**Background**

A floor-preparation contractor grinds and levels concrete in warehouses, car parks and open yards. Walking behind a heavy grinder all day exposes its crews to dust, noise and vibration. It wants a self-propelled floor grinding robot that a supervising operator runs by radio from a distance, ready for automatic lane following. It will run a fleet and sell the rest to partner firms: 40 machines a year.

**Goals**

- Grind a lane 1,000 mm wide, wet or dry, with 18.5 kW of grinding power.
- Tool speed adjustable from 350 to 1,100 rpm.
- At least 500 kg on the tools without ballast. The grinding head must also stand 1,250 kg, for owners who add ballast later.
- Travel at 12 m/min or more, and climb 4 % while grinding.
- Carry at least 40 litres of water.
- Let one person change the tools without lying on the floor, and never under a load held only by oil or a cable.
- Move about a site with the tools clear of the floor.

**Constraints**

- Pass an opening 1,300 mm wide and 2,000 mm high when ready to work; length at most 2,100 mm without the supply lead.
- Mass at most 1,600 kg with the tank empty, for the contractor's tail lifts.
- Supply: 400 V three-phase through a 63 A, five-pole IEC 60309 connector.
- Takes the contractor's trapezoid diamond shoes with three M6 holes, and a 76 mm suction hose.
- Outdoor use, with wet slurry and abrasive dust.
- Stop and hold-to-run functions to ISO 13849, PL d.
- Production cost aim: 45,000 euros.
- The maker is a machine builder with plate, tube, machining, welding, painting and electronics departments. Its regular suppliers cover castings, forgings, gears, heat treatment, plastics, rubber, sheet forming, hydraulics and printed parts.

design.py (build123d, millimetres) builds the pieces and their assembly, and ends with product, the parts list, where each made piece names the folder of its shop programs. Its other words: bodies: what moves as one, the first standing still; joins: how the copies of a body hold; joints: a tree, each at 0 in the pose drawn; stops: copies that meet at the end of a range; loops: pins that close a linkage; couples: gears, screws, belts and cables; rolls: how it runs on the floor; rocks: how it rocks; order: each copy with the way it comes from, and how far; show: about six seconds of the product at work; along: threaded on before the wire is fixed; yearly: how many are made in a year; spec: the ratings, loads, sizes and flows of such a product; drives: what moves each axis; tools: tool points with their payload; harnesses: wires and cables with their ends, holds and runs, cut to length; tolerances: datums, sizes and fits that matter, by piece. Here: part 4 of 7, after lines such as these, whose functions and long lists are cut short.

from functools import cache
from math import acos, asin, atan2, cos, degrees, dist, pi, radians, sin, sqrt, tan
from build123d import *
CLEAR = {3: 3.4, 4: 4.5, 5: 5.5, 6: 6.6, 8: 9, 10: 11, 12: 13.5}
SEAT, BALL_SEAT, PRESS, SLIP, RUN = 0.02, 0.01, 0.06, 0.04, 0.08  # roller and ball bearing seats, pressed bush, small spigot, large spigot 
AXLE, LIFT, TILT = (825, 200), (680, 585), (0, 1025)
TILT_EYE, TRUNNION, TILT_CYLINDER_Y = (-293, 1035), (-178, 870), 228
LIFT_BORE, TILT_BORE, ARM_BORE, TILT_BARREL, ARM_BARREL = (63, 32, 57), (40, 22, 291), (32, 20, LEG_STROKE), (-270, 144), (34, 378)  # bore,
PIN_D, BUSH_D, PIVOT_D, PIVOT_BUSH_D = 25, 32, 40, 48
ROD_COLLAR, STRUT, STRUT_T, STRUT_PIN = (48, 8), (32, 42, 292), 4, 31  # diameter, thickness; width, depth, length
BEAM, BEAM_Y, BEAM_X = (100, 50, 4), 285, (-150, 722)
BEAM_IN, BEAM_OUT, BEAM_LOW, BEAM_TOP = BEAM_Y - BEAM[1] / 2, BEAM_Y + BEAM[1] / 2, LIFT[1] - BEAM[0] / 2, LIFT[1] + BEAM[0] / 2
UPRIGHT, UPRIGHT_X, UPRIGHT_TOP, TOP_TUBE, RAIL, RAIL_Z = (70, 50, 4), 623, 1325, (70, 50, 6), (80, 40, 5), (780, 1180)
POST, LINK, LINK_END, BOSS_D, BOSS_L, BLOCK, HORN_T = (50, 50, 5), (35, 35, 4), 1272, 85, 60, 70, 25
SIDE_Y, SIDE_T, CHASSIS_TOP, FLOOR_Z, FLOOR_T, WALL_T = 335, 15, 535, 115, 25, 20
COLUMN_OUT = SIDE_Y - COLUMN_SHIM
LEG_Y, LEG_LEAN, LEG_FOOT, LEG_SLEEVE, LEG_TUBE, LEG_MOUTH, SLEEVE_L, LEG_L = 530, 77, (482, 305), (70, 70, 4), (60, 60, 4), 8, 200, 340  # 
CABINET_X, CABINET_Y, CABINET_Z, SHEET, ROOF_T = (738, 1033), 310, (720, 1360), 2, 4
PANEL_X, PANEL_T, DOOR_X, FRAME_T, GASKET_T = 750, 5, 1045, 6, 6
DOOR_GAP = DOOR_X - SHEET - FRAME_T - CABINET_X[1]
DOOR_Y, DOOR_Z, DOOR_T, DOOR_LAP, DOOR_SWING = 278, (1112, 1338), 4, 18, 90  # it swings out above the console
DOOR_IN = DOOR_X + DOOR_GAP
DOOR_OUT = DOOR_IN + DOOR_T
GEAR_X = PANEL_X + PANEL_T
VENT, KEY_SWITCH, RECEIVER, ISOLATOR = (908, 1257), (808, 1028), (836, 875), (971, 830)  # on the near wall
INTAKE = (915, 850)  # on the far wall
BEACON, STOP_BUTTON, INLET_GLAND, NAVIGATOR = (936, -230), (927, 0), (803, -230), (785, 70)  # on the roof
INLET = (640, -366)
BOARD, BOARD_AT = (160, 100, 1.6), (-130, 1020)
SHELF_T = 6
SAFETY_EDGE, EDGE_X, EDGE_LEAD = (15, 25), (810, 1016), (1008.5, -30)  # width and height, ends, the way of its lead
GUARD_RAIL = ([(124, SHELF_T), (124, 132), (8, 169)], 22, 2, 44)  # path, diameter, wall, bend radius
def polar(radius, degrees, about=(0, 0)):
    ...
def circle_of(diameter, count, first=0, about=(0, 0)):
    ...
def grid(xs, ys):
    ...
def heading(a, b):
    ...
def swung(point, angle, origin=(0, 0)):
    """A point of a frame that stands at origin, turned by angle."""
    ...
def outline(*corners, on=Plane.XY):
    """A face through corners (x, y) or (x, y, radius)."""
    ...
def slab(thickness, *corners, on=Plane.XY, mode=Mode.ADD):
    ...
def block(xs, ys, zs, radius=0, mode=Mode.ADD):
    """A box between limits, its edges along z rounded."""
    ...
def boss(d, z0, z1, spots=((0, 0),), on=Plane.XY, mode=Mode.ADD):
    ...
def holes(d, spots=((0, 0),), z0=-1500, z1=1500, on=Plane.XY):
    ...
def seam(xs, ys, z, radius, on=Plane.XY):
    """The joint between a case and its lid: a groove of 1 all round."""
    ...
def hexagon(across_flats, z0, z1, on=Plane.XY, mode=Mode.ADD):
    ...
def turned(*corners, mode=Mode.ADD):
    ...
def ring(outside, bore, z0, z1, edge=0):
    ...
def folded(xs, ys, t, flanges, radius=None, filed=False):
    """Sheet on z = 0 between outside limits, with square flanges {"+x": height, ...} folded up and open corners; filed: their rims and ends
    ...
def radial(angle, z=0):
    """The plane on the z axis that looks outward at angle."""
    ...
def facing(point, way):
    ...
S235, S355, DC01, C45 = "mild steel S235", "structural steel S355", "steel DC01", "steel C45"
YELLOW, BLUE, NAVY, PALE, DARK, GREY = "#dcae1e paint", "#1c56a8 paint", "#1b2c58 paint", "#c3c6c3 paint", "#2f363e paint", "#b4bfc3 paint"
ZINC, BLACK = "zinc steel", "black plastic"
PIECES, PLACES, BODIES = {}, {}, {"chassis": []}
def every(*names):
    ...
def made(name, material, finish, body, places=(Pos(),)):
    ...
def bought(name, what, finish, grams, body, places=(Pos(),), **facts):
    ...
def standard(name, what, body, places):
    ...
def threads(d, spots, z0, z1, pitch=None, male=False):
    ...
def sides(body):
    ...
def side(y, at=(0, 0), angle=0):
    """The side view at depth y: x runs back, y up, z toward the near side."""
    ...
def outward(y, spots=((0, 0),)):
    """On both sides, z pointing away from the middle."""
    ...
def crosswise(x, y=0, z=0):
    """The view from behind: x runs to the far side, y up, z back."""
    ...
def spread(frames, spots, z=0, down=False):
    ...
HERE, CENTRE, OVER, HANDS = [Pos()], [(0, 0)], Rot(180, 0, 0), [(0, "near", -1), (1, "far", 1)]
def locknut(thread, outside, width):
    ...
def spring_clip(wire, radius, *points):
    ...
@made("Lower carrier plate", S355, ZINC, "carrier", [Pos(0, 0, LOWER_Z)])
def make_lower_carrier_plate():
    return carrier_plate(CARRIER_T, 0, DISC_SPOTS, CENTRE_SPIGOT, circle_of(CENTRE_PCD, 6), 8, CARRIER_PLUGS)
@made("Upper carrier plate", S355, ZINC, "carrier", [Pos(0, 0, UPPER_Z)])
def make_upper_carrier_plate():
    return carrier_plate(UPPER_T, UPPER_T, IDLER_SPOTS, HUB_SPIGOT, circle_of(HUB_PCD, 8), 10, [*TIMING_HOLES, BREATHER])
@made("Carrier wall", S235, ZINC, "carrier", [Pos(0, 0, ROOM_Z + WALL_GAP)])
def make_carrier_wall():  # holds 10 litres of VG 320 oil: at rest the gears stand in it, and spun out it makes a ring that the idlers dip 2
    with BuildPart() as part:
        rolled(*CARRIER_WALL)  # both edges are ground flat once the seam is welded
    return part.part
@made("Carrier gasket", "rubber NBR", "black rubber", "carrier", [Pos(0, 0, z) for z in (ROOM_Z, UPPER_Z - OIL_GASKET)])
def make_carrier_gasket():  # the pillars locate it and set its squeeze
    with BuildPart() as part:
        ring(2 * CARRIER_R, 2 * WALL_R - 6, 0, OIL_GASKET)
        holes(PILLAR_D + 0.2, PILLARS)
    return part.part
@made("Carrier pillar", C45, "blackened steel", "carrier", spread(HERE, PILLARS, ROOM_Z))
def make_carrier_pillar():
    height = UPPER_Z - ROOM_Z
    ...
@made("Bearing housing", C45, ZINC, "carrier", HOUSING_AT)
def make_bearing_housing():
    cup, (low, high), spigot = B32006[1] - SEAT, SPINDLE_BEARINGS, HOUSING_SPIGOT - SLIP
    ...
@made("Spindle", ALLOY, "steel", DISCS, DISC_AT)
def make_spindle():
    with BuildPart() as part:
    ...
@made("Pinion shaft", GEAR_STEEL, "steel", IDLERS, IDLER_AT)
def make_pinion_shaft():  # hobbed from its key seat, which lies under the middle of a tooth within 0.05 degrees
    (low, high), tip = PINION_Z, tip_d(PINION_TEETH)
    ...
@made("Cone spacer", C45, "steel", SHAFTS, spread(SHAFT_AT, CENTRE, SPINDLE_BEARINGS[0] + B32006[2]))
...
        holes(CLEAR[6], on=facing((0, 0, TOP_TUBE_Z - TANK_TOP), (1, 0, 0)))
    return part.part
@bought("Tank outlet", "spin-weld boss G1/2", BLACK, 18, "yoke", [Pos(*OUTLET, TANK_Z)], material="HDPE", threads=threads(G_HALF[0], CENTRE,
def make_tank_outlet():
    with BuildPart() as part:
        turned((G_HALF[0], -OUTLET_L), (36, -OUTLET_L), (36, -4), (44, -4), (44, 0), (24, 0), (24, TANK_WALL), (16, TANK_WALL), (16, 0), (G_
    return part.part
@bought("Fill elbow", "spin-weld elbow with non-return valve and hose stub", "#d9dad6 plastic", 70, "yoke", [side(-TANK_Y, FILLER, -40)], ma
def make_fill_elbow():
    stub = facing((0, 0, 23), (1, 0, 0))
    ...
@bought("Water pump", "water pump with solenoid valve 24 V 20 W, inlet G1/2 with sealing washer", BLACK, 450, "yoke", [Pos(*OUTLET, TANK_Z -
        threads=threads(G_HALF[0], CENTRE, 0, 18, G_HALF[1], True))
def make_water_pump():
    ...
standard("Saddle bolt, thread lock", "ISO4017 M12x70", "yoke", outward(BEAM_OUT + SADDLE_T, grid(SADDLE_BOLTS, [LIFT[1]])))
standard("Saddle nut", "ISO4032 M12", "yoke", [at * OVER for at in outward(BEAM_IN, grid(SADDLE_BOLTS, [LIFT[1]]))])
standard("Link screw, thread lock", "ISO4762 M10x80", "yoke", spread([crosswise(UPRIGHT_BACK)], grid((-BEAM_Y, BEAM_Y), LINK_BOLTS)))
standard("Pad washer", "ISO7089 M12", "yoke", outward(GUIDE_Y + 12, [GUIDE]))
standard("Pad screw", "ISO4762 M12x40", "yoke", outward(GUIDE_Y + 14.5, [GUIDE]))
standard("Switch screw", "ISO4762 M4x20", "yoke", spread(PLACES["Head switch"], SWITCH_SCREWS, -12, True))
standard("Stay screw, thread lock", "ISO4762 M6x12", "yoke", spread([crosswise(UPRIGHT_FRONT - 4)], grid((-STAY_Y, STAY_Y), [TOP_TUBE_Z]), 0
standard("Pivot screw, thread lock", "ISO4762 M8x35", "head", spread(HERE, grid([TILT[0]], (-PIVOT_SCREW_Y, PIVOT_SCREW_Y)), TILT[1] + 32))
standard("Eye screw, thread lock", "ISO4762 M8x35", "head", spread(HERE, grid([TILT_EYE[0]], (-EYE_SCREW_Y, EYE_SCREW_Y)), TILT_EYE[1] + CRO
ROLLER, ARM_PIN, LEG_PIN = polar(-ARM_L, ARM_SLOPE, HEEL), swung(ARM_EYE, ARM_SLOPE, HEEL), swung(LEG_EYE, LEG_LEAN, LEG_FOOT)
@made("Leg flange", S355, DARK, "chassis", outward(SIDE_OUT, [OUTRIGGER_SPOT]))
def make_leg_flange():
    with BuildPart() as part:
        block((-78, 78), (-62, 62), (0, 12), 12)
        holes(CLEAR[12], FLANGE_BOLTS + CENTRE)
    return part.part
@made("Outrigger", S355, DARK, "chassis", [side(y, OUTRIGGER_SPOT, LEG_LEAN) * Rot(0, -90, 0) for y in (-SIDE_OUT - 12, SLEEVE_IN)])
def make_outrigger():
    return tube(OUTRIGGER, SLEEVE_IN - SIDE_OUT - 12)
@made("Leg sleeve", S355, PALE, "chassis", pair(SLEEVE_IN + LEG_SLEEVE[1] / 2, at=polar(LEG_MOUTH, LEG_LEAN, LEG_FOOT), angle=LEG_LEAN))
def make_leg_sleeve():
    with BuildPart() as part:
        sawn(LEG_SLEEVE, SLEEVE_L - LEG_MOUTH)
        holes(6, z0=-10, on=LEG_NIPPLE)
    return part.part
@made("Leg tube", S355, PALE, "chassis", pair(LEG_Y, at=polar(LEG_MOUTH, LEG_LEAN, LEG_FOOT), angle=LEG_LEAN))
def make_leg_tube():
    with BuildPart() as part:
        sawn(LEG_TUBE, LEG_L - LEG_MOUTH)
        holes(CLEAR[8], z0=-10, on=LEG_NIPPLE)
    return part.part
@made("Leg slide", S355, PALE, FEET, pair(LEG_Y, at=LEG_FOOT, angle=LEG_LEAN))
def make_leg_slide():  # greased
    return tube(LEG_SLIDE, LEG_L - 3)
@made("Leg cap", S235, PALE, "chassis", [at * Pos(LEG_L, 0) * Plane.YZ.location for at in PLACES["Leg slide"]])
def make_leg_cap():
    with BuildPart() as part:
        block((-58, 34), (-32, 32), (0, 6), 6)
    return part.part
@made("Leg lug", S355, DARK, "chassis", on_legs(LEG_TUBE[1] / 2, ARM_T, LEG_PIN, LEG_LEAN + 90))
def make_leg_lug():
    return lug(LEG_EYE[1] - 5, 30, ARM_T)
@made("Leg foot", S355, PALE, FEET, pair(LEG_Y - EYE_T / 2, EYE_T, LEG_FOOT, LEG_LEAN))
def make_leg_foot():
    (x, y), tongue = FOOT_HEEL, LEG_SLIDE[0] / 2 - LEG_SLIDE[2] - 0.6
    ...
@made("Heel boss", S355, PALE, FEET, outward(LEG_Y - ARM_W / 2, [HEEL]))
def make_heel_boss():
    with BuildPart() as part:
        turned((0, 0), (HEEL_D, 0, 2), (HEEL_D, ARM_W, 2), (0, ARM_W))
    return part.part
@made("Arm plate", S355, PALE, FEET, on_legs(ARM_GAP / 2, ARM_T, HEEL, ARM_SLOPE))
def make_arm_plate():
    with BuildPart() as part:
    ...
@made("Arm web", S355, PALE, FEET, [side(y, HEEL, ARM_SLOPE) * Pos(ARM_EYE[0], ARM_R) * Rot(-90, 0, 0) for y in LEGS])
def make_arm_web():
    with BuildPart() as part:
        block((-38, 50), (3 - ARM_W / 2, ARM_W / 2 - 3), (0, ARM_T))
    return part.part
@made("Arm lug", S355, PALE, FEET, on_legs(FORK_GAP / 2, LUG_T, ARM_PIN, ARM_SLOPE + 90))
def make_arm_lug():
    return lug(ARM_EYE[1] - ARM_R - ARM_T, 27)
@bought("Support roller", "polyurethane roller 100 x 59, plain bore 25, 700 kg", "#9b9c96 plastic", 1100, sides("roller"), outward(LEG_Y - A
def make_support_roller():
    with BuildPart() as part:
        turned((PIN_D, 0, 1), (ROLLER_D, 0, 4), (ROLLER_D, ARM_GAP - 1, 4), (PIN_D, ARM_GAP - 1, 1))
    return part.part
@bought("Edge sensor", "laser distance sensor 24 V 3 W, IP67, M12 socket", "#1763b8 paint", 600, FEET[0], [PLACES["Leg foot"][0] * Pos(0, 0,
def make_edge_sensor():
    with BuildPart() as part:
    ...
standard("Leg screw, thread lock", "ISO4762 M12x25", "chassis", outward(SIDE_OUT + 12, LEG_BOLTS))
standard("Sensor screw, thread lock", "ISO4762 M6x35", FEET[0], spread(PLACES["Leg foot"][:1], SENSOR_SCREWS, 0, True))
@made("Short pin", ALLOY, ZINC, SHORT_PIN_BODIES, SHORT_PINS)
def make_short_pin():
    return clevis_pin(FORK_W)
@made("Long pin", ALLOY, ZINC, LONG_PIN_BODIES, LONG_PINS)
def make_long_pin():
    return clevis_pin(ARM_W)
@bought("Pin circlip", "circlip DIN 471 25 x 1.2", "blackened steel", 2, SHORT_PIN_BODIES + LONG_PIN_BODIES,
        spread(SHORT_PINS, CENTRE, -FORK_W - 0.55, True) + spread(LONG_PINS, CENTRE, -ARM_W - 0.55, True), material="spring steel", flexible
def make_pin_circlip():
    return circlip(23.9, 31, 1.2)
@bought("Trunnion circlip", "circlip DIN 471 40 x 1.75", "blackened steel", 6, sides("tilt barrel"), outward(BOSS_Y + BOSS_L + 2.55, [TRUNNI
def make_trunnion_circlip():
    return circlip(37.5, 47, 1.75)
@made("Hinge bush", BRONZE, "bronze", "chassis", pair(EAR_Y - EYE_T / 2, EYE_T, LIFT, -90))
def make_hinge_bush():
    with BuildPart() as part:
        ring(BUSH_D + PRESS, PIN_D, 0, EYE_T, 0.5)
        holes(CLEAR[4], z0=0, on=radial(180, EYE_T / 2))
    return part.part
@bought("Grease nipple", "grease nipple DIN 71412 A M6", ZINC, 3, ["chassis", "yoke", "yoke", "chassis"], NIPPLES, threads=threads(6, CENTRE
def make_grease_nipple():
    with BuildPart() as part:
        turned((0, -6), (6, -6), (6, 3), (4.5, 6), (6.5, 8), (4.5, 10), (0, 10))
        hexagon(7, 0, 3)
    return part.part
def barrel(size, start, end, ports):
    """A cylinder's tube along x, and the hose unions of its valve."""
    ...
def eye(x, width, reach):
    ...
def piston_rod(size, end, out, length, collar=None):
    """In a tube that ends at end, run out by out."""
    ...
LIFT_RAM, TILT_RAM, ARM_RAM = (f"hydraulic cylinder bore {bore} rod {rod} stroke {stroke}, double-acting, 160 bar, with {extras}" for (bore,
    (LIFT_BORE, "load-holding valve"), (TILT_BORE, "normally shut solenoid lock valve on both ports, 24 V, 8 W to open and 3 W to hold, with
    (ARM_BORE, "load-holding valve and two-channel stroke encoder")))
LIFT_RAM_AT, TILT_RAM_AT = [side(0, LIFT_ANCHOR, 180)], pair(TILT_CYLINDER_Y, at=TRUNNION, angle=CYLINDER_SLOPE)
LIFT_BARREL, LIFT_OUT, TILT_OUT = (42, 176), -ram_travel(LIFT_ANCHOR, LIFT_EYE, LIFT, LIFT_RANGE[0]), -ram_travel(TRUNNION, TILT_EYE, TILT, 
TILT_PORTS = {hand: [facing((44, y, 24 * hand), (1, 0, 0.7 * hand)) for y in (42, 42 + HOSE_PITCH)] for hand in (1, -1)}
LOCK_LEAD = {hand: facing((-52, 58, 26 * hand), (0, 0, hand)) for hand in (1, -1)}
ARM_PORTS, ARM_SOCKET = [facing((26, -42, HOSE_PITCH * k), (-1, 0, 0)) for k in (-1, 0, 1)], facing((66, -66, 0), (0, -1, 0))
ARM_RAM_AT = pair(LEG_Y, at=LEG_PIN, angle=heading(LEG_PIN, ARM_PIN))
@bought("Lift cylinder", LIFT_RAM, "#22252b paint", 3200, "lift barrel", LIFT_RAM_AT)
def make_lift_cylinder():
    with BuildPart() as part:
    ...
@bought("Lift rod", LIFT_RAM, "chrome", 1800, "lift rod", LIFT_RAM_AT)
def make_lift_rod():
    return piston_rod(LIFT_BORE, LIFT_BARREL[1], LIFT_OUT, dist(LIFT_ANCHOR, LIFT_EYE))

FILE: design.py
def tilt_cylinder(hand):
    """The trunnion stands out to one side, toward hand along z."""
    out, shoulder = Plane.XY if hand > 0 else Plane.YX, BOSS_Y + 1.5 - TILT_CYLINDER_Y
    coil = facing((0, LOCK_LEAD[hand].origin.Y, 0), (-1, 0, 0))
    with BuildPart() as part:
        block((-30, 30), (-32, 32), (-27, 27), 4)
        boss(54, 20, shoulder, on=out)
        boss(PIVOT_D - RUN, shoulder, shoulder + BOSS_L + 1, on=out)
        boss(37.5, shoulder, shoulder + BOSS_L + 3, on=out)
        boss(PIVOT_D - RUN, shoulder + BOSS_L + 2.85, shoulder + BOSS_L + 7, on=out)
        block((-26, 34), (30, 82), (-24, 24), 3)  # the lock valve, with its screws, coil, override cap and gland
        boss(10, 24 * hand, 27 * hand, grid([-8], (46, 70)))  # low heads, which pass the trunnion block
        boss(36, 26, 74, on=coil)
        hexagon(17, 74, 86, coil)
        hexagon(13, -12, 0, LOCK_LEAD[hand])
        boss(10, TILT_BARREL[0] + 15, 0, [(29, 0)], Plane.YZ)
        barrel(TILT_BORE, *TILT_BARREL, TILT_PORTS[hand])
    return part.part


@bought("Near tilt cylinder", TILT_RAM, "#7d8282 paint", 4600, "near tilt barrel", TILT_RAM_AT[:1])
def make_near_tilt_cylinder():
    return tilt_cylinder(1)


@bought("Far tilt cylinder", TILT_RAM, "#3a3f48 paint", 4600, "far tilt barrel", TILT_RAM_AT[1:])
def make_far_tilt_cylinder():
    return tilt_cylinder(-1)


@bought("Tilt rod", TILT_RAM, "chrome", 1700, sides("tilt rod"), TILT_RAM_AT)
def make_tilt_rod():
    return piston_rod(TILT_BORE, TILT_BARREL[1], TILT_OUT, dist(TRUNNION, TILT_EYE), ROD_COLLAR)

@bought("Support cylinder", ARM_RAM, "#3a3f4e paint", 2600, sides("support barrel"), ARM_RAM_AT)
def make_support_cylinder():
    with BuildPart() as part:
        eye(0, LEG_TUBE[1] - 2, 36)
        block((42, 84), (-54, -14), (-40, 40), 3)
        hexagon(13, -14, 0, ARM_SOCKET)  # the encoder's gland
        boss(8, 80, ARM_BARREL[1] - 50, [(-42, 0)], Plane.YZ)
        block((ARM_BARREL[1] - 54, ARM_BARREL[1] - 36), (-50, -14), (-8, 8), 3)
        hexagon(14, 50, 60, facing((ARM_BARREL[1] - 45, 0, 0), (0, -1, 0)))  # the feed pipe's banjo bolt
        barrel(ARM_BORE, *ARM_BARREL, ARM_PORTS)
    return part.part


@bought("Support rod", ARM_RAM, "chrome", 1000, sides("support rod"), ARM_RAM_AT)
def make_support_rod():
    return piston_rod(ARM_BORE, ARM_BARREL[1], 0, dist(LEG_PIN, ARM_PIN))


# ---------------------------------------------------------------- service struts, stowed on the console's back
# Before anyone reaches for the tools, one is pinned over each tilt rod, between its collar and the barrel: the head then stands on steel, with 15 kN in each strut
STRUT_STAND, STRUT_CLIP = STRUT[1] + 10, -STRUT[0] - 1.2
STRUT_AT = [crosswise(CONSOLE_PANEL_X + 6 + STRUT_STAND, y, 750) * Rot(0, 180, 0) for y in (-80, 30)]
STRUT_BORE = facing((STRUT[0] / 2, 0, STRUT_PIN), (1, 0, 0))


@made("Service strut", S355, "#c0281e paint", "chassis", STRUT_AT)
def make_service_strut():
    width, depth, length = STRUT
    with BuildPart() as part:
        folded((-width / 2, width / 2), (-length / 2, length / 2), STRUT_T, {"-x": depth, "+x": depth})
        holes(8.3, on=STRUT_BORE)
    return part.part


@made("Strut holder", S235, DARK, "chassis", [at * Plane.YZ.offset(-7.5).location for at in STRUT_AT])
def make_strut_holder():
    with BuildPart() as part:
        block((-50, 50), (STRUT_T, STRUT_STAND), (0, 15))
        holes(8.3, [(0, STRUT_PIN)])
    return part.part


@bought("Strut pin", "clevis pin ISO 2341 B 8 x 40", ZINC, 19, "chassis", [at * STRUT_BORE.location * Rot(0, 0, 90) for at in STRUT_AT])
def make_strut_pin():
    with BuildPart() as part:
        turned((0, -40), (8, -40, 1), (8, 0), (14, 0), (14, 3, 1), (0, 3))
        holes(2.2, on=radial(0, STRUT_CLIP))
    return part.part

@bought("Strut clip", "spring clip DIN 11024, 2 mm wire, for an 8 pin", ZINC, 3, "chassis", [at * Pos(0, 0, STRUT_CLIP) for at in PLACES["Strut pin"]], material="spring steel", flexible=True)
def make_strut_clip():
    return spring_clip(2, 3, (-12, 0), (26, 0), (26, 11), (14, 11), (7, 3), (0, 6), (-7, 3), (-12, 7))


# ================================================================ cabinet and electrics
(CABINET_FRONT, CABINET_BACK), (CABINET_LOW, CABINET_TOP) = CABINET_X, CABINET_Z
VENT_SCREWS, RECEIVER_SCREWS, ISOLATOR_SCREWS = grid((-66, 66), (-66, 66)), grid([0], (-60, 60)), grid((-24, 24), [0])
NAVIGATOR_SCREWS, DOOR_SCREWS = grid([15], (-100, 100)), grid((-298, 298), (790, 1040, 1290)) + grid([0], (CABINET_LOW + 12, CABINET_TOP - 12))
SIGNAL_GLANDS, SUPPLY_GLANDS = grid([790], (-270, -125, -85, 232, 275)), grid([790], (-40, 20))  # near sensors, drives, pump, water, far sensors; valves, battery
MOTOR_OUTLET, DOOR_GLAND, DOOR_LOCK, INTAKE_SCREWS = (-238, 890), (200, 1225), (-236, 1225), grid((-95, 95), (-95, 95))
DOOR_SWITCH, DOOR_SWITCH_SCREWS = (0, DOOR_Z[0] + DOOR_LAP), grid((-7, 7), [-30])
INVERTER, INVERTER_SCREWS, CHARGER, CHARGER_SCREWS = (150, 1135), grid((-80, 80), (-170, 170)), (130, 800), grid((-98, 98), [0])
DIN_RAIL, RAIL_SCREWS, BOARD_HOLES = (-115, 1225), grid((-142, 142), [0]), grid((-75, 75), (-45, 45)) + grid([0], (-33, 33))
SHELF_AT, SHELF_SCREWS, REMOTE_SCREWS = Pos(DOOR_OUT, 10, 1190), grid((-80, 100), [1222]), grid([65], (-70, 70))
EARTH_STUD, TIE_BAR, BAR_SCREWS, BAR_STAND, BAR_T = (-255, 1120), (-35, 915), grid((-170, 170), [0]), 55, 3
BUS, CAN = ["+24V", "GND", "RS485_A", "RS485_B"], ["CAN_H", "CAN_L"]
COILS = {"LIFT_UP": "SAFE", "TILT_DOWN": "SAFE", "FEET_OUT": "SAFE", "TILT_UP": "SWING", "LIFT_DOWN": "STOW", "FEET_IN": "STOW"}  # each valve coil, and the safety output that feeds it
SOCKETS = {  # on the board: the way each looks, its middle along that edge, its nets
    "J1": (270, 45, ["+24V_IN", "GND"]), "J2": (270, -57, BUS + CAN), "J3": (270, -33, ["SAFE", *BUS[1:], "SAFE_B"]), "J4": (270, -15, ["SAFE_B", "PUMP"]),
    "J5": (270, 13, [*COILS, "SAFE", "SWING", "STOW", "PRESSURE"]), "J6": (270, 61, ["+24V", "WATER"]), "J7": (180, 28, ["+24V", "BEACON"]),
    "J8": (90, 25, [*BUS[:2], *CAN, "SAFE_B", "SAFE", "SWING", "STOW"]), "J9": (90, 54, BUS), "J10": (180, -20, BUS + CAN),
    "J11": (180, 10, BUS[:2]), "J12": (0, 31, BUS[1:]), "J13": (0, 6, BUS + CAN), "J15": (0, -24, BUS + CAN)}


def on_near_wall(spot):
    return side(-CABINET_Y, spot)


def on_panel(spot):
    return crosswise(GEAR_X, *spot)


def around(spot, pattern):
    return [swung(p, 0, spot) for p in pattern]


@made("Cabinet shell", DC01, GREY, "yoke", [crosswise(CABINET_FRONT)])
def make_cabinet_shell():
    wall = Plane(crosswise(CABINET_FRONT).inverse() * side(-CABINET_Y))
    with BuildPart() as part:
        folded((-CABINET_Y, CABINET_Y), (CABINET_LOW + ROOF_T, CABINET_TOP - ROOF_T), SHEET, dict.fromkeys(("-x", "+x"), CABINET_BACK - CABINET_FRONT))
        holes(CLEAR[8], CABINET_BOLTS)
        slab(2 * CABINET_Y, *[(*c, 5) for c in circle_of(116 * sqrt(2), 4, 45, VENT)], on=wall.offset(-2 * CABINET_Y), mode=Mode.SUBTRACT)
        holes(CLEAR[4], around(VENT, VENT_SCREWS), on=wall)
        for d, spots in ((CLEAR[4], around(RECEIVER, RECEIVER_SCREWS) + around(ISOLATOR, ISOLATOR_SCREWS)), (22.5, [KEY_SWITCH, RECEIVER])):
            holes(d, spots, z0=-10, on=wall)
        slab(10, *[(*c, 2) for c in around(ISOLATOR, ((-18.5, -31), (18.5, -31), (18.5, 31), (-18.5, 31)))], on=wall.offset(-10), mode=Mode.SUBTRACT)
        holes(32.5, [MOTOR_OUTLET])
        slab(10, *[(*c, 5) for c in circle_of(177 * sqrt(2), 4, 45, INTAKE)], on=wall.offset(-2 * CABINET_Y), mode=Mode.SUBTRACT)
        holes(CLEAR[4], around(INTAKE, INTAKE_SCREWS), z1=-CABINET_Y, on=wall)
    return part.part


def cabinet_end():
    slab(ROOF_T, (CABINET_FRONT, -CABINET_Y, 4), (CABINET_BACK, -CABINET_Y), (CABINET_BACK, CABINET_Y), (CABINET_FRONT, CABINET_Y, 4))


@made("Cabinet roof", S235, GREY, "yoke", [Pos(0, 0, CABINET_TOP - ROOF_T)])
def make_cabinet_roof():
    with BuildPart() as part:
        cabinet_end()
        holes(22, [BEACON, STOP_BUTTON])  # M22 x 1.5
        holes(32, [INLET_GLAND])  # M32 x 1.5
        holes(22.5, around(NAVIGATOR, [(35, -55)]))
        holes(CLEAR[5], around(NAVIGATOR, NAVIGATOR_SCREWS))
    return part.part


@made("Cabinet floor", S235, GREY, "yoke", [Pos(0, 0, CABINET_LOW)])
def make_cabinet_floor():
    with BuildPart() as part:
        cabinet_end()
        holes(20, SIGNAL_GLANDS + SUPPLY_GLANDS)  # M20 x 1.5
        holes(9, [EDGE_LEAD])
    return part.part


@bought("Safety edge", "pressure-sensitive safety edge 15 x 25, ISO 13856-2, four-wire, made up as a U, self-adhesive foot with sealed lead outlet, IP67", "black rubber", 220, "yoke",
        [Pos(0, 0, CABINET_LOW)], material="rubber EPDM")
def make_safety_edge():  # under the cabinet's sides and back: a hand between cabinet and hood stops the lift
    (width, height), (front, back), y = SAFETY_EDGE, EDGE_X, CABINET_Y - 2
    with BuildPart() as part:
        block(EDGE_X, (-y, y), (-height, 0), 4)
        block((front - 5, back - width), (width - y, y - width), (-height, 0), mode=Mode.SUBTRACT)
        fillet(part.edges().group_by(Axis.Z)[0], 3)
        boss(9.4, 0, ROOF_T + 6, [EDGE_LEAD])
    return part.part


def door_frame(t, hole):
    with BuildPart() as part:
        block((-CABINET_Y, CABINET_Y), CABINET_Z, (0, t), 3)
        block((24 - CABINET_Y, CABINET_Y - 24), (CABINET_LOW + 24, CABINET_TOP - 24), (0, t), 6, Mode.SUBTRACT)
        holes(hole, DOOR_SCREWS)
    return part.part


@made("Door frame", S235, GREY, "yoke", [crosswise(CABINET_BACK)])
def make_door_frame():
    return door_frame(FRAME_T, 6)


@made("Door gasket", "foam", "black rubber", "yoke", [crosswise(CABINET_BACK + FRAME_T - (GASKET_T - DOOR_GAP) / 2)])
def make_door_gasket():  # closed-cell EPDM, squeezed by a third
    return door_frame(GASKET_T, 10.5)


@bought("Door spacer", "spacer sleeve 6.4 x 10 x 4", "stainless steel", 2, "yoke", spread([crosswise(CABINET_BACK + FRAME_T)], DOOR_SCREWS))
def make_door_spacer():  # sets the gasket's squeeze
    with BuildPart() as part:
        ring(10, 6.4, 0, DOOR_GAP)
    return part.part


def door_shape(inset, t, mode=Mode.ADD):
    block((inset - DOOR_Y, DOOR_Y - inset), (DOOR_Z[0] + inset, DOOR_Z[1] - inset), (0, t), 6, mode)


@made("Cabinet back", DC01, GREY, "yoke", [crosswise(DOOR_X) * Rot(0, 180, 0)])
def make_cabinet_back(filed=True):  # comes off only to change the mounting panel; its earth lead, the switch's lead and the desk's plug are undone through the door
    with BuildPart() as part:
        folded((-CABINET_Y - 4, CABINET_Y + 4), (CABINET_LOW - 4, CABINET_TOP + 4), SHEET, dict.fromkeys(("-x", "+x", "-y", "+y"), 26), filed=filed)
        holes(CLEAR[6], DOOR_SCREWS)
        holes(CLEAR[4], around(DOOR_SWITCH, DOOR_SWITCH_SCREWS))
        door_shape(DOOR_LAP, SHEET, Mode.SUBTRACT)
    return part.part


@made("Door seal", "foam", "black rubber", "yoke", [crosswise(DOOR_X - (GASKET_T - DOOR_GAP) / 2)])
def make_door_seal():  # closed-cell EPDM, squeezed by a third
    with BuildPart() as part:
        door_shape(2, GASKET_T)
        door_shape(DOOR_LAP - 1, GASKET_T, Mode.SUBTRACT)
    return part.part


@made("Cabinet door", S235, GREY, "door", [crosswise(DOOR_IN)])
def make_cabinet_door():  # in front of both breakers and the inverter's keypad
    with BuildPart() as part:
        door_shape(0, DOOR_T)
        holes(CLEAR[6], SHELF_SCREWS)
        holes(20.5, [DOOR_GLAND, DOOR_LOCK])
    return part.part


DOOR_HINGE, HINGE_REACH = "weld-on lift-off hinge 10 x 60 with stop at 90 degrees", 7
HINGE_AT = [Pos(DOOR_IN + DOOR_T / 2, DOOR_Y + HINGE_REACH, z) for z in (DOOR_Z[0] + 30, DOOR_Z[1] - 38)]
QUARTER_TURN, QUARTER_TURN_AT = "quarter-turn cam lock M20 x 1.5, square key, sprung detent, IP65", [crosswise(DOOR_OUT, *DOOR_LOCK)]


@bought("Door hinge pin", DOOR_HINGE, GREY, 25, "yoke", HINGE_AT, material=S235)
def make_door_hinge_pin():
    with BuildPart() as part:
        turned((0, -30), (10, -30, 2), (10, 0), (6, 0), (6, 20, 1), (0, 20))
        block((-DOOR_GAP - DOOR_T / 2, 0), (-3, 3), (-28, -1))
        block((0, 9), (DOOR_T / 2, 5), (-10, -1))
        block((5.2, 9), (DOOR_T / 2, 5), (-10, 10))
    return part.part


@bought("Door hinge socket", DOOR_HINGE, GREY, 15, "door", HINGE_AT, material=S235)
def make_door_hinge_socket():
    with BuildPart() as part:
        turned((0, 0), (10, 0), (10, 30, 2), (0, 30))
        block((-DOOR_T / 2, DOOR_T / 2), (-HINGE_REACH, 0), (1, 28))
        holes(6.1, z1=21)
    return part.part


@bought("Door lock", QUARTER_TURN, "chrome", 30, "door", QUARTER_TURN_AT, threads=threads(20, CENTRE, 0, -17, 1.5, True))
def make_door_lock():
    with BuildPart() as part:
        turned((12.1, -17.9), (20, -17.9), (20, 0), (28, 0), (28, 5, 2), (16.1, 5), (16.1, -8), (12.1, -8))
    return part.part


@bought("Door lock insert", QUARTER_TURN, "chrome", 15, "door lock", QUARTER_TURN_AT, threads=threads(5, CENTRE, -21.8, -10))
def make_door_lock_insert():
    with BuildPart() as part:
        turned((0, -18), (12, -18), (12, -8), (16, -8), (16, -4), (0, -4))
        block((-4, 4), (-4, 4), (-21.8, 4))
        holes(5, z1=-10)
    return part.part


@bought("Door cam", "cranked cam 42 for a quarter-turn lock, square hole 8", ZINC, 30, "door lock", QUARTER_TURN_AT)
def make_door_cam():  # its ramps draw the door onto the seal
    grip = DOOR_X - SHEET - DOOR_OUT
    with BuildPart() as part:
        block((-42, 10), (-9, 9), (-22, -18), 3)
        slab(14, (-9, -18), (9, -18), (9, grip - 3), (2, grip), (-2, grip), (-9, grip - 3), on=Plane.YZ.offset(-39))
        block((-4.03, 4.03), (-4.03, 4.03), (-22, -18), mode=Mode.SUBTRACT)
    return part.part


@bought("Door switch", "inductive safety switch 24 V, two channels, range 5 mm, flat case, IP67", BLACK, 50, "yoke", [crosswise(DOOR_X - SHEET, *DOOR_SWITCH)],
        threads=threads(4, DOOR_SWITCH_SCREWS, 0, -9))
def make_door_switch():  # looks over the opening's sill at the door, which the lift would drive into the console if it stood open
    with BuildPart() as part:
        block((-13, 13), (-38, 20), (-12, 0), 3)
        block((-13, 13), (2, 20), (0, SHEET + DOOR_GAP / 2), 3)
        holes(4, DOOR_SWITCH_SCREWS, z0=-9)
    return part.part


@made("Panel spacer", S235, ZINC, "yoke", spread([crosswise(CABINET_FRONT + SHEET)], CABINET_BOLTS))
def make_panel_spacer():
    with BuildPart() as part:
        ring(28, CLEAR[8], 0, PANEL_X - CABINET_FRONT - SHEET)
    return part.part


@made("Mounting panel", S235, ZINC, "yoke", [crosswise(PANEL_X)])
def make_mounting_panel():
    with BuildPart() as part:
        block((-275, 275), (CABINET_LOW + 30, CABINET_TOP - 34), (0, PANEL_T), 8)
        holes(CLEAR[8], CABINET_BOLTS)
        holes(5, around(INVERTER, INVERTER_SCREWS) + around(CHARGER, CHARGER_SCREWS) + around(DIN_RAIL, RAIL_SCREWS) + around(TIE_BAR, BAR_SCREWS))
        holes(3, around(BOARD_AT, BOARD_HOLES))
        holes(40, [MOTOR_OUTLET])
    return part.part


@made("Controller board", "FR4", "green", "yoke", [on_panel(BOARD_AT) * Pos(0, 0, 10)])
def make_controller_board():
    with BuildPart() as part:
        block((-BOARD[0] / 2, BOARD[0] / 2), (-BOARD[1] / 2, BOARD[1] / 2), (0, BOARD[2]))
        holes(3.2, BOARD_HOLES)
    return part.part


@bought("Board standoff", "hexagon standoff M3 x 10, male-female", "brass", 2, "yoke", spread([on_panel(BOARD_AT)], BOARD_HOLES),
        threads=threads(3, CENTRE, 0, -5, male=True) + threads(3, CENTRE, 10, 3))
def make_board_standoff():
    with BuildPart() as part:
        hexagon(5.5, 0, 10)
        boss(3, -5, 0)
        holes(3, z0=3)
    return part.part


@made("Tie bar", "galvanised steel DX51D", ZINC, "yoke", [on_panel(TIE_BAR) * Pos(0, 0, BAR_STAND)])
def make_tie_bar():
    with BuildPart() as part:
        block((-178, 178), (-7, 7), (0, BAR_T), 5)
        holes(CLEAR[5], BAR_SCREWS)
        holes(7, grid((-154, -136, 136, 154), [0]))  # for ties round wires that cross the bar
    return part.part


@bought("Bar standoff", "hexagon standoff M5 x 55, male-female", "brass", 24, "yoke", spread([on_panel(TIE_BAR)], BAR_SCREWS),
        threads=threads(5, CENTRE, 0, -8, male=True) + threads(5, CENTRE, BAR_STAND, BAR_STAND - 12))
def make_bar_standoff():
    with BuildPart() as part:
        hexagon(8, 0, BAR_STAND)
        boss(5, -8, 0)
        holes(5, z0=BAR_STAND - 12)
    return part.part


@bought("Inverter", "frequency inverter 400 V 18.5 kW 39 A with line filter, fan, STO and RS-485", "#3b3f45 plastic", 9500, "yoke", [on_panel(INVERTER)])
def make_inverter():
    with BuildPart() as part:
        block((-95, 95), (-180, 180), (0, 4), 4)
        block((-95, 95), (-155, 155), (60, 190), 8)
        with Locations((0, 0, 32)), GridLocations(15.5, 0, 13, 1):
            Box(4, 290, 56)
        block((-35, 35), (20, 125), (190, 198), 5)
        holes(CLEAR[5], INVERTER_SCREWS)
    return part.part


@bought("Charger", "battery charger and supply, input 200 to 277 V, output 24 V 30 A, fused, with loop-through mains terminals", "aluminium", 2300, "yoke", [on_panel(CHARGER)])
def make_charger():
    with BuildPart() as part:
        block((-106, 106), (-40, 40), (0, 4), 4)
        block((-85, 85), (-40, 40), (4, 140), 4)
        holes(CLEAR[5], CHARGER_SCREWS)
    return part.part


@bought("DIN rail", "top-hat rail EN 60715 35 x 7.5, 300 long", ZINC, 90, "yoke", [on_panel(DIN_RAIL)])
def make_din_rail():
    half = [(13.5, 0), (13.5, 6.5), (17.5, 6.5), (17.5, 7.5), (12.5, 7.5), (12.5, 1)]
    with BuildPart() as part:
        slab(300, *half, *[(-y, z) for y, z in half[::-1]], on=Plane.YZ.offset(-150))
        holes(CLEAR[5], RAIL_SCREWS)
    return part.part


def rail_module(width, height, depth):
    """A unit that clips on the 35 mm rail."""
    with BuildPart() as part:
        block((-width / 2, width / 2), (-height / 2, height / 2), (3, depth - 18))
        block((-width / 2, width / 2), (-22, 22), (depth - 18, depth))
        block((-width, width), (-17.5, 17.5), (0, 7.5), mode=Mode.SUBTRACT)
    return part.part


@bought("Breaker", "circuit breaker 3-pole C40 A, rail clip", "#d9dad6 plastic", 380, "yoke", [on_panel(DIN_RAIL) * Pos(-67, 0)])
def make_breaker():
    return rail_module(54, 86, 78)


@bought("Control breaker", "circuit breaker 1P+N C6 A, 277 V, rail clip", "#d9dad6 plastic", 240, "yoke", [on_panel(DIN_RAIL) * Pos(-115, 0)])
def make_control_breaker():
    return rail_module(36, 70, 78)


EARTHED = [("Mounting panel-1", on_panel(EARTH_STUD)), ("Mounting panel-1", on_panel((260, 900))), ("Cabinet shell-1", facing((900, CABINET_Y - SHEET, 1040), (0, -1, 0))),
           ("Cabinet back-1", facing((DOOR_X - SHEET, 215, 1085), (-1, 0, 0))), ("Yoke beam-2", facing((570, BEAM_Y, BEAM_LOW), (0, 0, -1))),
           ("Chassis side-2", facing((570, SIDE_Y, 435), (0, -1, 0))), ("Mounting panel-1", on_panel((215, 875))),
           ("Cabinet door-1", facing((DOOR_IN, 238, 1285), (-1, 0, 0))), ("Bulkhead-1", facing((BULKHEAD_BACK, -265, 560), (1, 0, 0)))]


@bought("Earth stud", "earthing weld stud M6 with contact collar, toothed washer and nut", "steel", 9, ["yoke"] * 5 + ["chassis", "yoke", "door", "chassis"], [at for _, at in EARTHED], material=S235)
def make_earth_stud():
    with BuildPart() as part:
        boss(6, 0, 20)
        hexagon(13, 0, 8)
    return part.part


@bought("Cabinet nut", "serrated flange nut DIN 6923 M8", ZINC, 7, "yoke", spread([crosswise(CABINET_FRONT - RAIL[2])], CABINET_BOLTS, 0, True), threads=threads(8, CENTRE, 0, 8))
def make_cabinet_nut():  # its teeth bite through the paint and earth the yoke
    with BuildPart() as part:
        boss(17.9, 0, 1.5)
        hexagon(13, 0, 8)
        holes(8)
    return part.part


@bought("Contactor", "contactor 3-pole 40 A with mirror contact, coil 24 V, rail clip", "#55595f plastic", 850, "yoke", [on_panel(DIN_RAIL) * Pos(x, 0) for x in (-6, 58)])
def make_contactor():
    return rail_module(55, 96, 120)


@bought("Safety relay", "programmable safety relay 24 V, PL e, CANopen Safety, eight pulse-tested 2 A outputs, rail clip", "#e2c022 plastic", 300, "yoke", [on_panel(DIN_RAIL) * Pos(112, 0)])
def make_safety_relay():
    return rail_module(45, 96, 115)


def filter_grille(depth):
    with BuildPart() as part:
        block((-79, 79), (-79, 79), (0, 14), 6)
        chamfer(part.edges().group_by(Axis.Z)[-1], 4)
        block((-57, 57), (-57, 57), (-depth, 0), 6)
        with Locations((0, 0, 12)), GridLocations(0, 13, 1, 9):
            Box(118, 8, 12, mode=Mode.SUBTRACT)
        holes(106, z1=7)
        holes(4, VENT_SCREWS, z1=9)
    return part.part


@bought("Filter fan", "exhaust filter fan 24 V 8 W, 100 m3/h, IP54", "#a9b0b0 plastic", 550, "yoke", [on_near_wall(VENT)], threads=threads(4, VENT_SCREWS, 0, 9))
def make_filter_fan():
    return filter_grille(22)


@bought("Outlet filter", "outlet filter 150, IP54", "#a9b0b0 plastic", 200, "yoke", outward(CABINET_Y, [VENT])[1:], threads=threads(4, VENT_SCREWS, 0, 9))
def make_outlet_filter():
    return filter_grille(10)


@bought("Intake fan", "EC filter fan 200 to 277 V 36 W, 250 m3/h, IP54", "#a9b0b0 plastic", 1300, "yoke", outward(CABINET_Y, [INTAKE])[1:], threads=threads(4, INTAKE_SCREWS, 0, 9))
def make_intake_fan():  # blows in below the inverter's heat sink; 150 m3/h through the filters take 640 W away at 13 K
    with BuildPart() as part:
        block((-104, 104), (-104, 104), (0, 14), 6)
        chamfer(part.edges().group_by(Axis.Z)[-1], 4)
        block((-87.5, 87.5), (-87.5, 87.5), (-25, 0), 6)
        boss(172, -76, -25)
        with Locations((0, 0, 12)), GridLocations(0, 13, 1, 13):
            Box(168, 8, 12, mode=Mode.SUBTRACT)
        holes(160, z1=7)
        holes(4, INTAKE_SCREWS, z1=9)
    return part.part


@bought("Radio receiver", "radio remote receiver 24 V 3 W with aerial, RS-485, stop and hold-to-run stick over CANopen Safety, IP66", "#2d3742 plastic", 600, "yoke", [on_near_wall(RECEIVER)], threads=threads(4, RECEIVER_SCREWS, 0, 9))
def make_radio_receiver():
    with BuildPart() as part:
        block((-38, 38), (-86, 86), (0, 26), 14)
        block((-27, 27), (-48, 68), (26, 38), 10)
        chamfer(part.edges().group_by(Axis.Z)[-1], 4)
        boss(22, -12, 0)
        boss(8, -6, 62, on=facing((-20, 84, 14), (-0.4, 1, 0)))
        holes(4, RECEIVER_SCREWS, z1=9)
    return part.part


@bought("Main switch", "main switch 3-pole 63 A, lockable", "#2d3742 plastic", 300, "yoke", [on_near_wall(ISOLATOR)], threads=threads(4, ISOLATOR_SCREWS, 0, 9))
def make_main_switch():
    with BuildPart() as part:
        block((-30, 30), (-35, 35), (0, 14), 4)
        boss(46, 14, 19)
        block((-6, 6), (-25, 25), (19, 32), 3)
        block((-18, 18), (-30, 30), (-72, 0), 3)
        holes(4, ISOLATOR_SCREWS, z1=9)
    return part.part


@bought("Reset button", "reset push button 22 mm, 24 V, IP67", "#5b6a70 plastic", 45, "yoke", [on_near_wall(KEY_SWITCH)], threads=threads(22, CENTRE, 0, -12, 1, True))
def make_reset_button():
    with BuildPart() as part:
        turned((0, -32), (19, -32), (19, -12), (22, -12), (22, 0), (30, 0), (30, 8, 2), (20, 8), (20, 12, 1), (0, 12))
    return part.part


@bought("Button nut", "ring nut M22 x 1", BLACK, 4, "yoke", [on_near_wall(KEY_SWITCH) * Pos(0, 0, -SHEET) * OVER], threads=threads(22, CENTRE, 0, 6, 1))
def make_button_nut():
    return locknut(22, 32, 6)


BEACON_UNIT = "LED beacon 24 V 3 W, amber, stem M22 x 1.5"


@bought("Beacon base", BEACON_UNIT, "#e4e4e0 plastic", 110, "yoke", [Pos(*BEACON, CABINET_TOP)], threads=threads(22, CENTRE, 0, -12, 1.5, True))
def make_beacon_base():
    with BuildPart() as part:
        turned((0, -12), (22, -12), (22, 0), (76, 0), (74, 36), (0, 36))
    return part.part


@bought("Beacon lens", BEACON_UNIT, "#f07a1e plastic", 70, "yoke", [Pos(*BEACON, CABINET_TOP + 36)])
def make_beacon_lens():
    with BuildPart() as part:
        revolve(outline((0, 0), (37, 0), (33, 60, 18), (0, 60), on=Plane.XZ), Axis.Z)
    return part.part


@bought("Stop button", "emergency stop button 22 mm, two NC contacts", "#b0202c plastic", 90, "yoke", [Pos(*STOP_BUTTON, CABINET_TOP)], threads=threads(22, CENTRE, 0, -12, 1.5, True))
def make_stop_button():
    with BuildPart() as part:
        turned((0, -30), (19, -30), (19, -12), (22, -12), (22, 0), (34, 0), (34, 12, 2), (22, 12), (22, 22), (44, 22, 1), (44, 38, 6), (0, 38))
    return part.part


@bought("Navigation box", "navigation computer with GNSS aerial and IMU, 24 V 12 W, IP65", "#cfd4dc paint", 2200, "yoke", [Pos(*NAVIGATOR, CABINET_TOP)], threads=threads(5, NAVIGATOR_SCREWS, 0, 10))
def make_navigation_box():
    xs, ys = (-78, 62), (-130, 130)
    with BuildPart() as part:
        block(xs, ys, (0, 84), 14)
        fillet(part.edges().group_by(Axis.Z)[-1], 8)
        seam(xs, ys, 66, 14)
        block((-45, -15), (-82, -58), (84, 114), 4)
        boss(22, -100, 0, on=facing((0, -70, 121), (1, 0, 0)))
        hexagon(26, -128, -100, facing((0, -70, 121), (1, 0, 0)))
        boss(22, -14, 0, [(35, -55)])
        holes(5, NAVIGATOR_SCREWS, z1=10)
    return part.part


def gland(thread, bore):
    with BuildPart() as part:
        turned((bore, -9), (thread, -9), (thread, 0), (thread + 2, 0), (thread + 2, 24, 4), (bore, 24))
        hexagon(thread + 4, 0, 5)
        hexagon(thread + 4, 9, 18)
        holes(bore)
    return part.part


@bought("Large gland", "cable gland M32 x 1.5", "#9a9fa2 plastic", 28, "yoke", [Pos(*INLET_GLAND, CABINET_TOP), crosswise(CABINET_FRONT, *MOTOR_OUTLET) * OVER],
        threads=threads(32, CENTRE, 0, -9, 1.5, True))
def make_large_gland():
    return gland(32, 18)


@bought("Supply gland", "cable gland M20 x 1.5, 7 to 12 mm", "#9a9fa2 plastic", 12, "yoke", spread(HERE, SUPPLY_GLANDS[:1], CABINET_LOW, True), threads=threads(20, CENTRE, 0, -9, 1.5, True))
def make_supply_gland():
    return gland(20, 9.5)


@bought("Charge gland", "cable gland M20 x 1.5, 10 to 14 mm", "#9a9fa2 plastic", 12, "yoke", spread(HERE, SUPPLY_GLANDS[1:], CABINET_LOW, True), threads=threads(20, CENTRE, 0, -9, 1.5, True))
def make_charge_gland():
    return gland(20, 12)


@bought("Signal gland", "cable gland M20 x 1.5, 4 to 8 mm", "#9a9fa2 plastic", 13, ["yoke"] * len(SIGNAL_GLANDS) + ["door"],
        spread(HERE, SIGNAL_GLANDS, CABINET_LOW, True) + [crosswise(DOOR_OUT, *DOOR_GLAND)], threads=threads(20, CENTRE, 0, -9, 1.5, True))
def make_signal_gland():
    return gland(20, 6)


def gland_nut(thread):
    with BuildPart() as part:
        hexagon(thread + 6, 0, 5)
        holes(thread)
    return part.part


@bought("Large gland nut", "gland nut M32 x 1.5", "brass", 18, "yoke", [crosswise(CABINET_FRONT + SHEET, *MOTOR_OUTLET)], threads=threads(32, CENTRE, 0, 5, 1.5))
def make_large_gland_nut():
    return gland_nut(32)


@bought("Small gland nut", "gland nut M20 x 1.5", "brass", 11, "door", spread([crosswise(DOOR_IN)], [DOOR_GLAND, DOOR_LOCK], 0, True), threads=threads(20, CENTRE, 0, 5, 1.5))
def make_small_gland_nut():
    return gland_nut(20)


# ---------------------------------------------------------------- mains inlet, junction box and the remote's shelf
INLET_STAND, INLET_SCREWS, JUNCTION_SCREWS = -BEAM_OUT - 6 - INLET[1], grid([48], (1225, 1285)), grid((-55, 55), [0])
JUNCTION_AT = outward(BEAM_OUT, [(198, LIFT[1] + 3)])
JUNCTION_GLANDS = [facing((92 * s, y, 26), (s, 0, 0)) for s in (-1, 1) for y in (28, 0, -28)]


@made("Inlet plate", S355, YELLOW, "yoke", [side(-BEAM_OUT, (INLET[0], 0))])
def make_inlet_plate():
    with BuildPart() as part:
        block((-22, 72), (1205, 1305), (0, 6), 6)
        holes(CLEAR[6], INLET_SCREWS)
    return part.part


@bought("Mains inlet", "wall inlet IEC 60309, 63 A, 5-pole, IP67", "#e6e8e6 plastic", 1100, "yoke", [side(-BEAM_OUT - 6, (INLET[0], 0))],
        threads=threads(6, INLET_SCREWS, 0, 12) + [{"male": True, "d": 88, "pitch": 6, "from": [0, 1132, INLET_STAND], "to": [0, 1146, INLET_STAND]}])
def make_mains_inlet():
    axis, xs, ys = facing((0, 0, INLET_STAND), (0, 1, 0)), (-32, 76), (1195, 1315)
    lid_screws = grid((xs[0] + 16, xs[1] - 16), (ys[0] + 16, ys[1] - 16))
    with BuildPart() as part:
        block(xs, ys, (0, 96), 10)
        fillet(part.edges().group_by(Axis.Z)[-1], 8)
        seam(xs, ys, 76, 10)
        holes(11, lid_screws, z0=92)
        boss(8, 92, 95, lid_screws)
        boss(88, 1132, 1200, on=axis)
        boss(96, 1152, 1170, on=axis)  # the collar over the coupler's ring
        boss(62, 1100, 1132, on=axis)
        boss(34, 1315, 1340, on=Plane(Pos(25, 0, 0) * axis.location))
        holes(6, INLET_SCREWS, z1=12)
    return part.part


COUPLER = "coupler IEC 60309, 63 A, 5-pole, IP67, with screw ring"


@bought("Coupler ring", COUPLER, "#a8283c plastic", 200, "yoke", [Pos(*INLET)], threads=threads(88, CENTRE, 1132, 1146, 6))
def make_coupler_ring():
    with BuildPart() as part:
        turned((78, 1085), (98, 1085, 3), (98, 1146, 2), (88, 1146), (88, 1126), (78, 1126))
        with Locations((0, 0, 1116)), PolarLocations(49, 12, 15):  # grip ribs
            Box(4, 5, 48)
    return part.part


@bought("Mains coupler", COUPLER, "#8f949c plastic", 650, "yoke", [Pos(*INLET)])
def make_mains_coupler():
    with BuildPart() as part:
        turned((0, 905), (42, 905, 4), (50, 955), (66, 965), (78, 1060), (78, 1126), (87, 1126), (87, 1132), (62.4, 1132), (62.4, 1100), (0, 1100))
    return part.part


@made("Lead holder", S235, GREY, "yoke", [Pos(UPRIGHT_X, 0, UPRIGHT_TOP)])
def make_lead_holder():
    with BuildPart() as part:
        folded((-36, 36), (-50, 50), 3, {"-x": 60, "+x": 60})
        holes(CLEAR[6], HOLDER_SCREWS)
        slab(120, (-12, 38, 2), (12, 38, 2), (12, 50, 2), (-12, 50, 2), on=Plane.YZ.offset(-60), mode=Mode.SUBTRACT)  # for the ties
    return part.part


LEAD_D, CLEAT_BORE = 24, facing((0, 0, 24), (1, 0, 0))


@bought("Lead cleat", "clamp DIN 3015 for 24 mm with rubber insert, on weld plate", ZINC, 160, "chassis", [Plane((1205, COLUMN_OUT, 988), x_dir=(0.87, 0, -0.5), z_dir=(0, 1, 0))], material=S235)
def make_lead_cleat():  # takes the drag of the trailing lead
    with BuildPart() as part:
        block((-15, 15), (-30, 30), (0, 45), 8)
        boss(10, 45, 49, grid([0], (-20, 20)))
        holes(LEAD_D, on=CLEAT_BORE)
    return part.part


@made("Junction plate", S235, YELLOW, "yoke", JUNCTION_AT)
def make_junction_plate():
    with BuildPart() as part:
        block((-72, 72), (-30, 30), (0, 8), 5)
        holes(5, JUNCTION_SCREWS)
    return part.part


@bought("Junction box", "sensor junction box 156 x 98 x 52 with two-channel inputs and a two-pole safe output, CANopen Safety with 120 ohm terminator, and RS-485, 24 V, IP66", "#b9bdb9 plastic", 500, "yoke", spread(JUNCTION_AT, CENTRE, 8))
def make_junction_box():
    with BuildPart() as part:
        for inset, zs in ((0, (0, 39)), (1, (39, 40)), (0, (40, 52))):  # case, seam, lid
            block((inset - 78, 78 - inset), (inset - 49, 49 - inset), zs, 6 - inset)
        chamfer(part.edges().group_by(Axis.Z)[-1], 2)
        for port in JUNCTION_GLANDS:
            boss(18, -14, 0, on=port)
        holes(CLEAR[5], JUNCTION_SCREWS)
        holes(11, JUNCTION_SCREWS, z0=5)
        lid_screw = Plane((19, 0, 52))
        holes(13, z0=-4, on=lid_screw)
        boss(10, -4, -1, on=lid_screw)
        hexagon(4, -3, 0, lid_screw, Mode.SUBTRACT)
    return part.part


@made("Remote shelf", S235, DARK, "door", [SHELF_AT])
def make_remote_shelf():
    with BuildPart() as part:
        folded((0, 140), (-150, 150), SHELF_T, {"-x": 56})
        holes(CLEAR[5], REMOTE_SCREWS)
        for y, z in SHELF_SCREWS:
            holes(CLEAR[6], z1=10, on=facing(Vector(DOOR_OUT, y, z) - SHELF_AT.position, (1, 0, 0)))
    return part.part


@made("Shelf backing", S235, ZINC, "door", [crosswise(DOOR_IN - SHELF_T)])
def make_shelf_backing():  # spreads a pull on the rails over the door
    (near, z), (far, _) = SHELF_SCREWS
    with BuildPart() as part:
        block((near - 60, far + 60), (z - 30, z + 30), (0, SHELF_T), 8)
        holes(6, SHELF_SCREWS)
    return part.part


@made("Guard rail", S235, PALE, "door", [SHELF_AT * side(y) for y in (-134, 134)])
def make_guard_rail():
    return bent_tube(*GUARD_RAIL)


RAIL_END = facing((*GUARD_RAIL[0][-1], 0), (*polar(1, heading(*GUARD_RAIL[0][-2:])), 0)).location


@bought("Rail plug", "ribbed tube insert for 22 x 2 tube", "black plastic", 3, "door", [at * RAIL_END for at in PLACES["Guard rail"]])
def make_rail_plug():
    with BuildPart() as part:
        boss(GUARD_RAIL[1], 0, 3)
        boss(GUARD_RAIL[1] - 2 * GUARD_RAIL[2] + 0.1, -12, 0)
    return part.part


@bought("Remote control", "wired control desk with two hold-to-run joysticks and a stop button, all two-channel on CANopen Safety", "#262a3a plastic", 1400, "door", [SHELF_AT * Pos(0, 0, SHELF_T)], threads=threads(5, REMOTE_SCREWS, 0, 10))
def make_remote_control():
    with BuildPart() as part:
        slab(220, (18, 0), (116, 0), (116, 52, 10), (18, 76, 10), on=Plane.XZ.offset(-110))
        boss(10, 50, 105, grid([70], (-70, 70)))
        boss(24, 92, 112, grid([70], (-70, 70)))
        boss(30, 50, 88, [(60, 0)])
        holes(5, REMOTE_SCREWS, z1=10)
    return part.part


# ---------------------------------------------------------------- bridges for cable ties: what carries them, foot, the way they stand, the cable's way
LEG_TIE = polar(SLEEVE_L + 30, LEG_LEAN, LEG_FOOT)
BRIDGE_H, BRIDGES = 13, {
    **{f"{hand} {name}": (f"{piece}-{k + 1}", (x, s * y, z), (up[0], s * up[1], up[2]), along) for k, hand, s in HANDS for name, piece, (x, y, z), up, along in (
        ("gusset", "Post gusset", (70, BEAM_Y - 5, 990), (0, -1, 0), (0, 0, -1)),
        ("beam", "Yoke beam", (250, 299, BEAM_TOP), (0, 0, 1), (1, 0, 0)),
        ("post", "Post", (POST[0] / 2, 280, 790), (1, 0, 0), (0, 0, -1)),
        ("lock", "Post", (-POST[0] / 2, BEAM_Y + 5, 720), (-1, 0, 0), (0, 0, 1)),
        ("upright", "Upright", (UPRIGHT_X, BEAM_OUT, 700), (0, 1, 0), (1, 0, 0)))},
    "lift encoder": ("Yoke beam-2", (435, BEAM_OUT, LIFT[1]), (0, 1, 0), (1, 0, 0)),
    "water cradle": ("Cradle side-2", (105, CRADLE_OUT, 1036), (0, 1, 0), (0.35, 0, -0.94)),
    "motor cradle": ("Cradle side-1", (105, -CRADLE_OUT, 1036), (0, -1, 0), (0.35, 0, -0.94)),
    "water beam": ("Yoke beam-2", (175, 271, BEAM_TOP), (0, 0, 1), (1, 0, 0)),
    "motor beam": ("Yoke beam-1", (380, -271, BEAM_TOP), (0, 0, 1), (1, 0, 0)),
    "pump upright": ("Upright-2", (UPRIGHT_X, BEAM_IN, 665), (0, -1, 0), (1, 0, 0)),
    "pump beam": ("Yoke beam-2", (505, BEAM_IN, 590), (0, -1, 0), (0, 0, 1)),
    "console low": ("Console panel-1", (CONSOLE_PANEL_X, -165, 680), (-1, 0, 0), (0, 0, 1)),
    "console high": ("Console panel-1", (CONSOLE_PANEL_X, -165, 790), (-1, 0, 0), (0, 0, 1)),
    "leg": ("Leg tube-1", (LEG_TIE[0], -LEG_Y - LEG_TUBE[1] / 2, LEG_TIE[1]), (0, -1, 0), (1, 0, 0)),
    "back": ("Cabinet back-1", (DOOR_X - SHEET, 120, 1085), (-1, 0, 0), (0, 0, 1)),
    "bulkhead": ("Bulkhead-1", (BULKHEAD_BACK, -165, 520), (1, 0, 0), (0, 0, 1))}
BODY_OF = {copy: body for body, copies in BODIES.items() for copy in copies}


@made("Tie bridge", S235, DARK, [BODY_OF[b[0]] for b in BRIDGES.values()],
      [Plane(foot, x_dir=along, z_dir=Vector(along).cross(Vector(up))).offset(-3) for _, foot, up, along in BRIDGES.values()])
def make_tie_bridge():
    with BuildPart() as part:
        slab(6, (-19, 0), (-7, 0), (-7, 7, 2), (7, 7, 2), (7, 0), (19, 0), (19, BRIDGE_H, 4), (-19, BRIDGE_H, 4))
    return part.part


standard("Cabinet screw", "ISO4762 M8x35", "yoke", spread([crosswise(GEAR_X)], CABINET_BOLTS))
standard("Door screw", "ISO4762 M6x12", "yoke", spread([crosswise(DOOR_X)], DOOR_SCREWS))
standard("Door switch screw, thread lock", "ISO4762 M4x10", "yoke", spread(PLACES["Door switch"], DOOR_SWITCH_SCREWS, SHEET))
standard("Panel screw, thread lock", "ISO4762 M5x12", "yoke", spread(PLACES["Inverter"], INVERTER_SCREWS, 4) + spread(PLACES["Charger"], CHARGER_SCREWS, 4)
         + spread(PLACES["DIN rail"], RAIL_SCREWS, 1) + spread(PLACES["Tie bar"], BAR_SCREWS, BAR_T))
standard("Board screw", "ISO4762 M3x6", "yoke", spread(PLACES["Controller board"], BOARD_HOLES, BOARD[2]))
standard("Wall screw", "ISO4762 M4x10", "yoke", spread(PLACES["Filter fan"] + PLACES["Outlet filter"], VENT_SCREWS, -SHEET, True)
         + spread(PLACES["Radio receiver"], RECEIVER_SCREWS, -SHEET, True) + spread(PLACES["Main switch"], ISOLATOR_SCREWS, -SHEET, True)
         + spread(PLACES["Intake fan"], INTAKE_SCREWS, -SHEET, True))
standard("Roof screw", "ISO4762 M5x12", "yoke", spread(PLACES["Navigation box"], NAVIGATOR_SCREWS, -ROOF_T, True))
standard("Inlet screw", "ISO4762 M6x16", "yoke", spread(PLACES["Inlet plate"], INLET_SCREWS, 0, True))
standard("Holder screw, thread lock", "ISO4762 M6x12", "yoke", spread(PLACES["Lead holder"], HOLDER_SCREWS, 3))
standard("Junction screw", "ISO4762 M5x12", "yoke", spread(PLACES["Junction box"], JUNCTION_SCREWS, 5))
standard("Shelf screw, thread lock", "ISO4762 M6x16", "door", spread([crosswise(DOOR_OUT + SHELF_T)], SHELF_SCREWS))
standard("Remote screw", "ISO4762 M5x12", "door", spread([SHELF_AT], REMOTE_SCREWS, 0, True))
standard("Cam washer", "ISO7089 M5", "door lock", spread(QUARTER_TURN_AT, CENTRE, -22, True))
standard("Cam screw, thread lock", "ISO4762 M5x12", "door lock", spread(PLACES["Cam washer"], CENTRE, 1))


# ================================================================ how the pieces hold together
def joined(how, name, other):
    """Each copy with its own copy of the other piece; either may be a list of copies."""
    a, b = (every(n) if isinstance(n, str) else n for n in (name, other))
    count = max(len(a), len(b))
    return [[a[k * len(a) // count], b[k * len(b) // count], how] for k in range(count)]

WELDS = [  # MAG fillet welds; TIG on the cabinet and the aluminium port, stud welds for the earth studs, spin welds on the tank
    ("Chassis side", "Chassis floor"), ("Chassis side", "Front plate"), ("Chassis side", "Bulkhead"), ("Chassis side", "Battery shelf"), ("Chassis side", "Rear plate"),
    ("Front plate", "Chassis floor"), ("Bulkhead", "Chassis floor"), ("Battery shelf", "Bulkhead"), ("Rear plate", "Battery shelf"), ("Rear step", "Rear plate"), ("Battery frame", "Battery shelf"),
    ("Hinge ear", "Front plate"), ("Anchor lug", "Bulkhead"), ("Column", "Console beam"), ("Column", "Console panel"),
    ("Pipe tab", ["Chassis side-1", "Tab packer-1"]), ("Tab packer", ["Column-1"]), ("Strut holder", "Console panel"),
    ("Side band", "Chassis side"), ("Lashing lug", "Chassis side"), ("Step stay", "Chassis side"), ("Step stay", "Rear step"), ("Stowage socket", ["Side band-2"]),
    ("Castor arm", "Castor leg"), ("Castor packer", "Castor arm"), ("Castor plate", "Castor leg"),
    ("Yoke beam", "Cross tube"), ("Yoke beam", "Tie tube"), ("Hinge lug", "Cross tube"), ("Lift lever", "Cross tube"), ("Upright", "Yoke beam"), ("Upright", "Top tube"),
    ("Upright cap", "Upright"), ("Upright", ["Cabinet rail-1"]), ("Upright", ["Cabinet rail-2"]), ("Guide plate", "Yoke beam"), ("Tank tray", "Cross tube"),
    ("Tank tray", "Tie tube"), ("Bolt sleeve", "Yoke beam"), ("Inlet plate", ["Upright-1"]), ("Junction plate", "Yoke beam"), ("Link sleeve", "Upright"), ("Lock boss", "Yoke beam"),
    ("Bow corner", "Bow front"), ("Bow leg", "Bow corner"), ("Bow socket", "Bow front"), ("Bow gusset", "Bow front"), ("Bow gusset", "Bow socket"),
    ("Post", "Saddle"), ("Post boss", "Post"), ("Link", "Post boss"), ("Link plate", "Link"), ("Post gusset", "Post"), ("Post gusset", "Link"), ("Horn", "Post"), ("Trunnion block", "Horn"),
    ("Outrigger", "Leg flange"), ("Leg sleeve", "Outrigger"), ("Leg tube", "Leg sleeve"), ("Leg cap", "Leg tube"), ("Leg lug", "Leg tube"), ("Leg foot", "Leg slide"),
    ("Heel boss", "Leg foot"), ("Arm plate", "Heel boss"), ("Arm plate", "Arm web"), ("Arm lug", "Arm web"), ("Gear guard", "Deck"), ("Vacuum port", "Head cover"),
    ("Cradle ring", "Cradle foot"), ("Cradle spur", "Crossbar"), ("Encoder pad", ["Post-2", "Yoke beam-2"]), ("Encoder tab", "Front plate"),
    ("Lantern", "Cradle foot"), ("Guide cheek", "Cradle foot"), ("Cradle rib", "Cradle foot"), ("Guide cheek", "Cradle rib"), ("Lantern flange", "Lantern"), ("Motor plate", "Lantern flange"),
    ("Cradle side", "Motor plate"), ("Cradle nose", "Cradle side"), ("Cradle nose", "Crossbar"), ("Cradle boss", "Cradle side"),
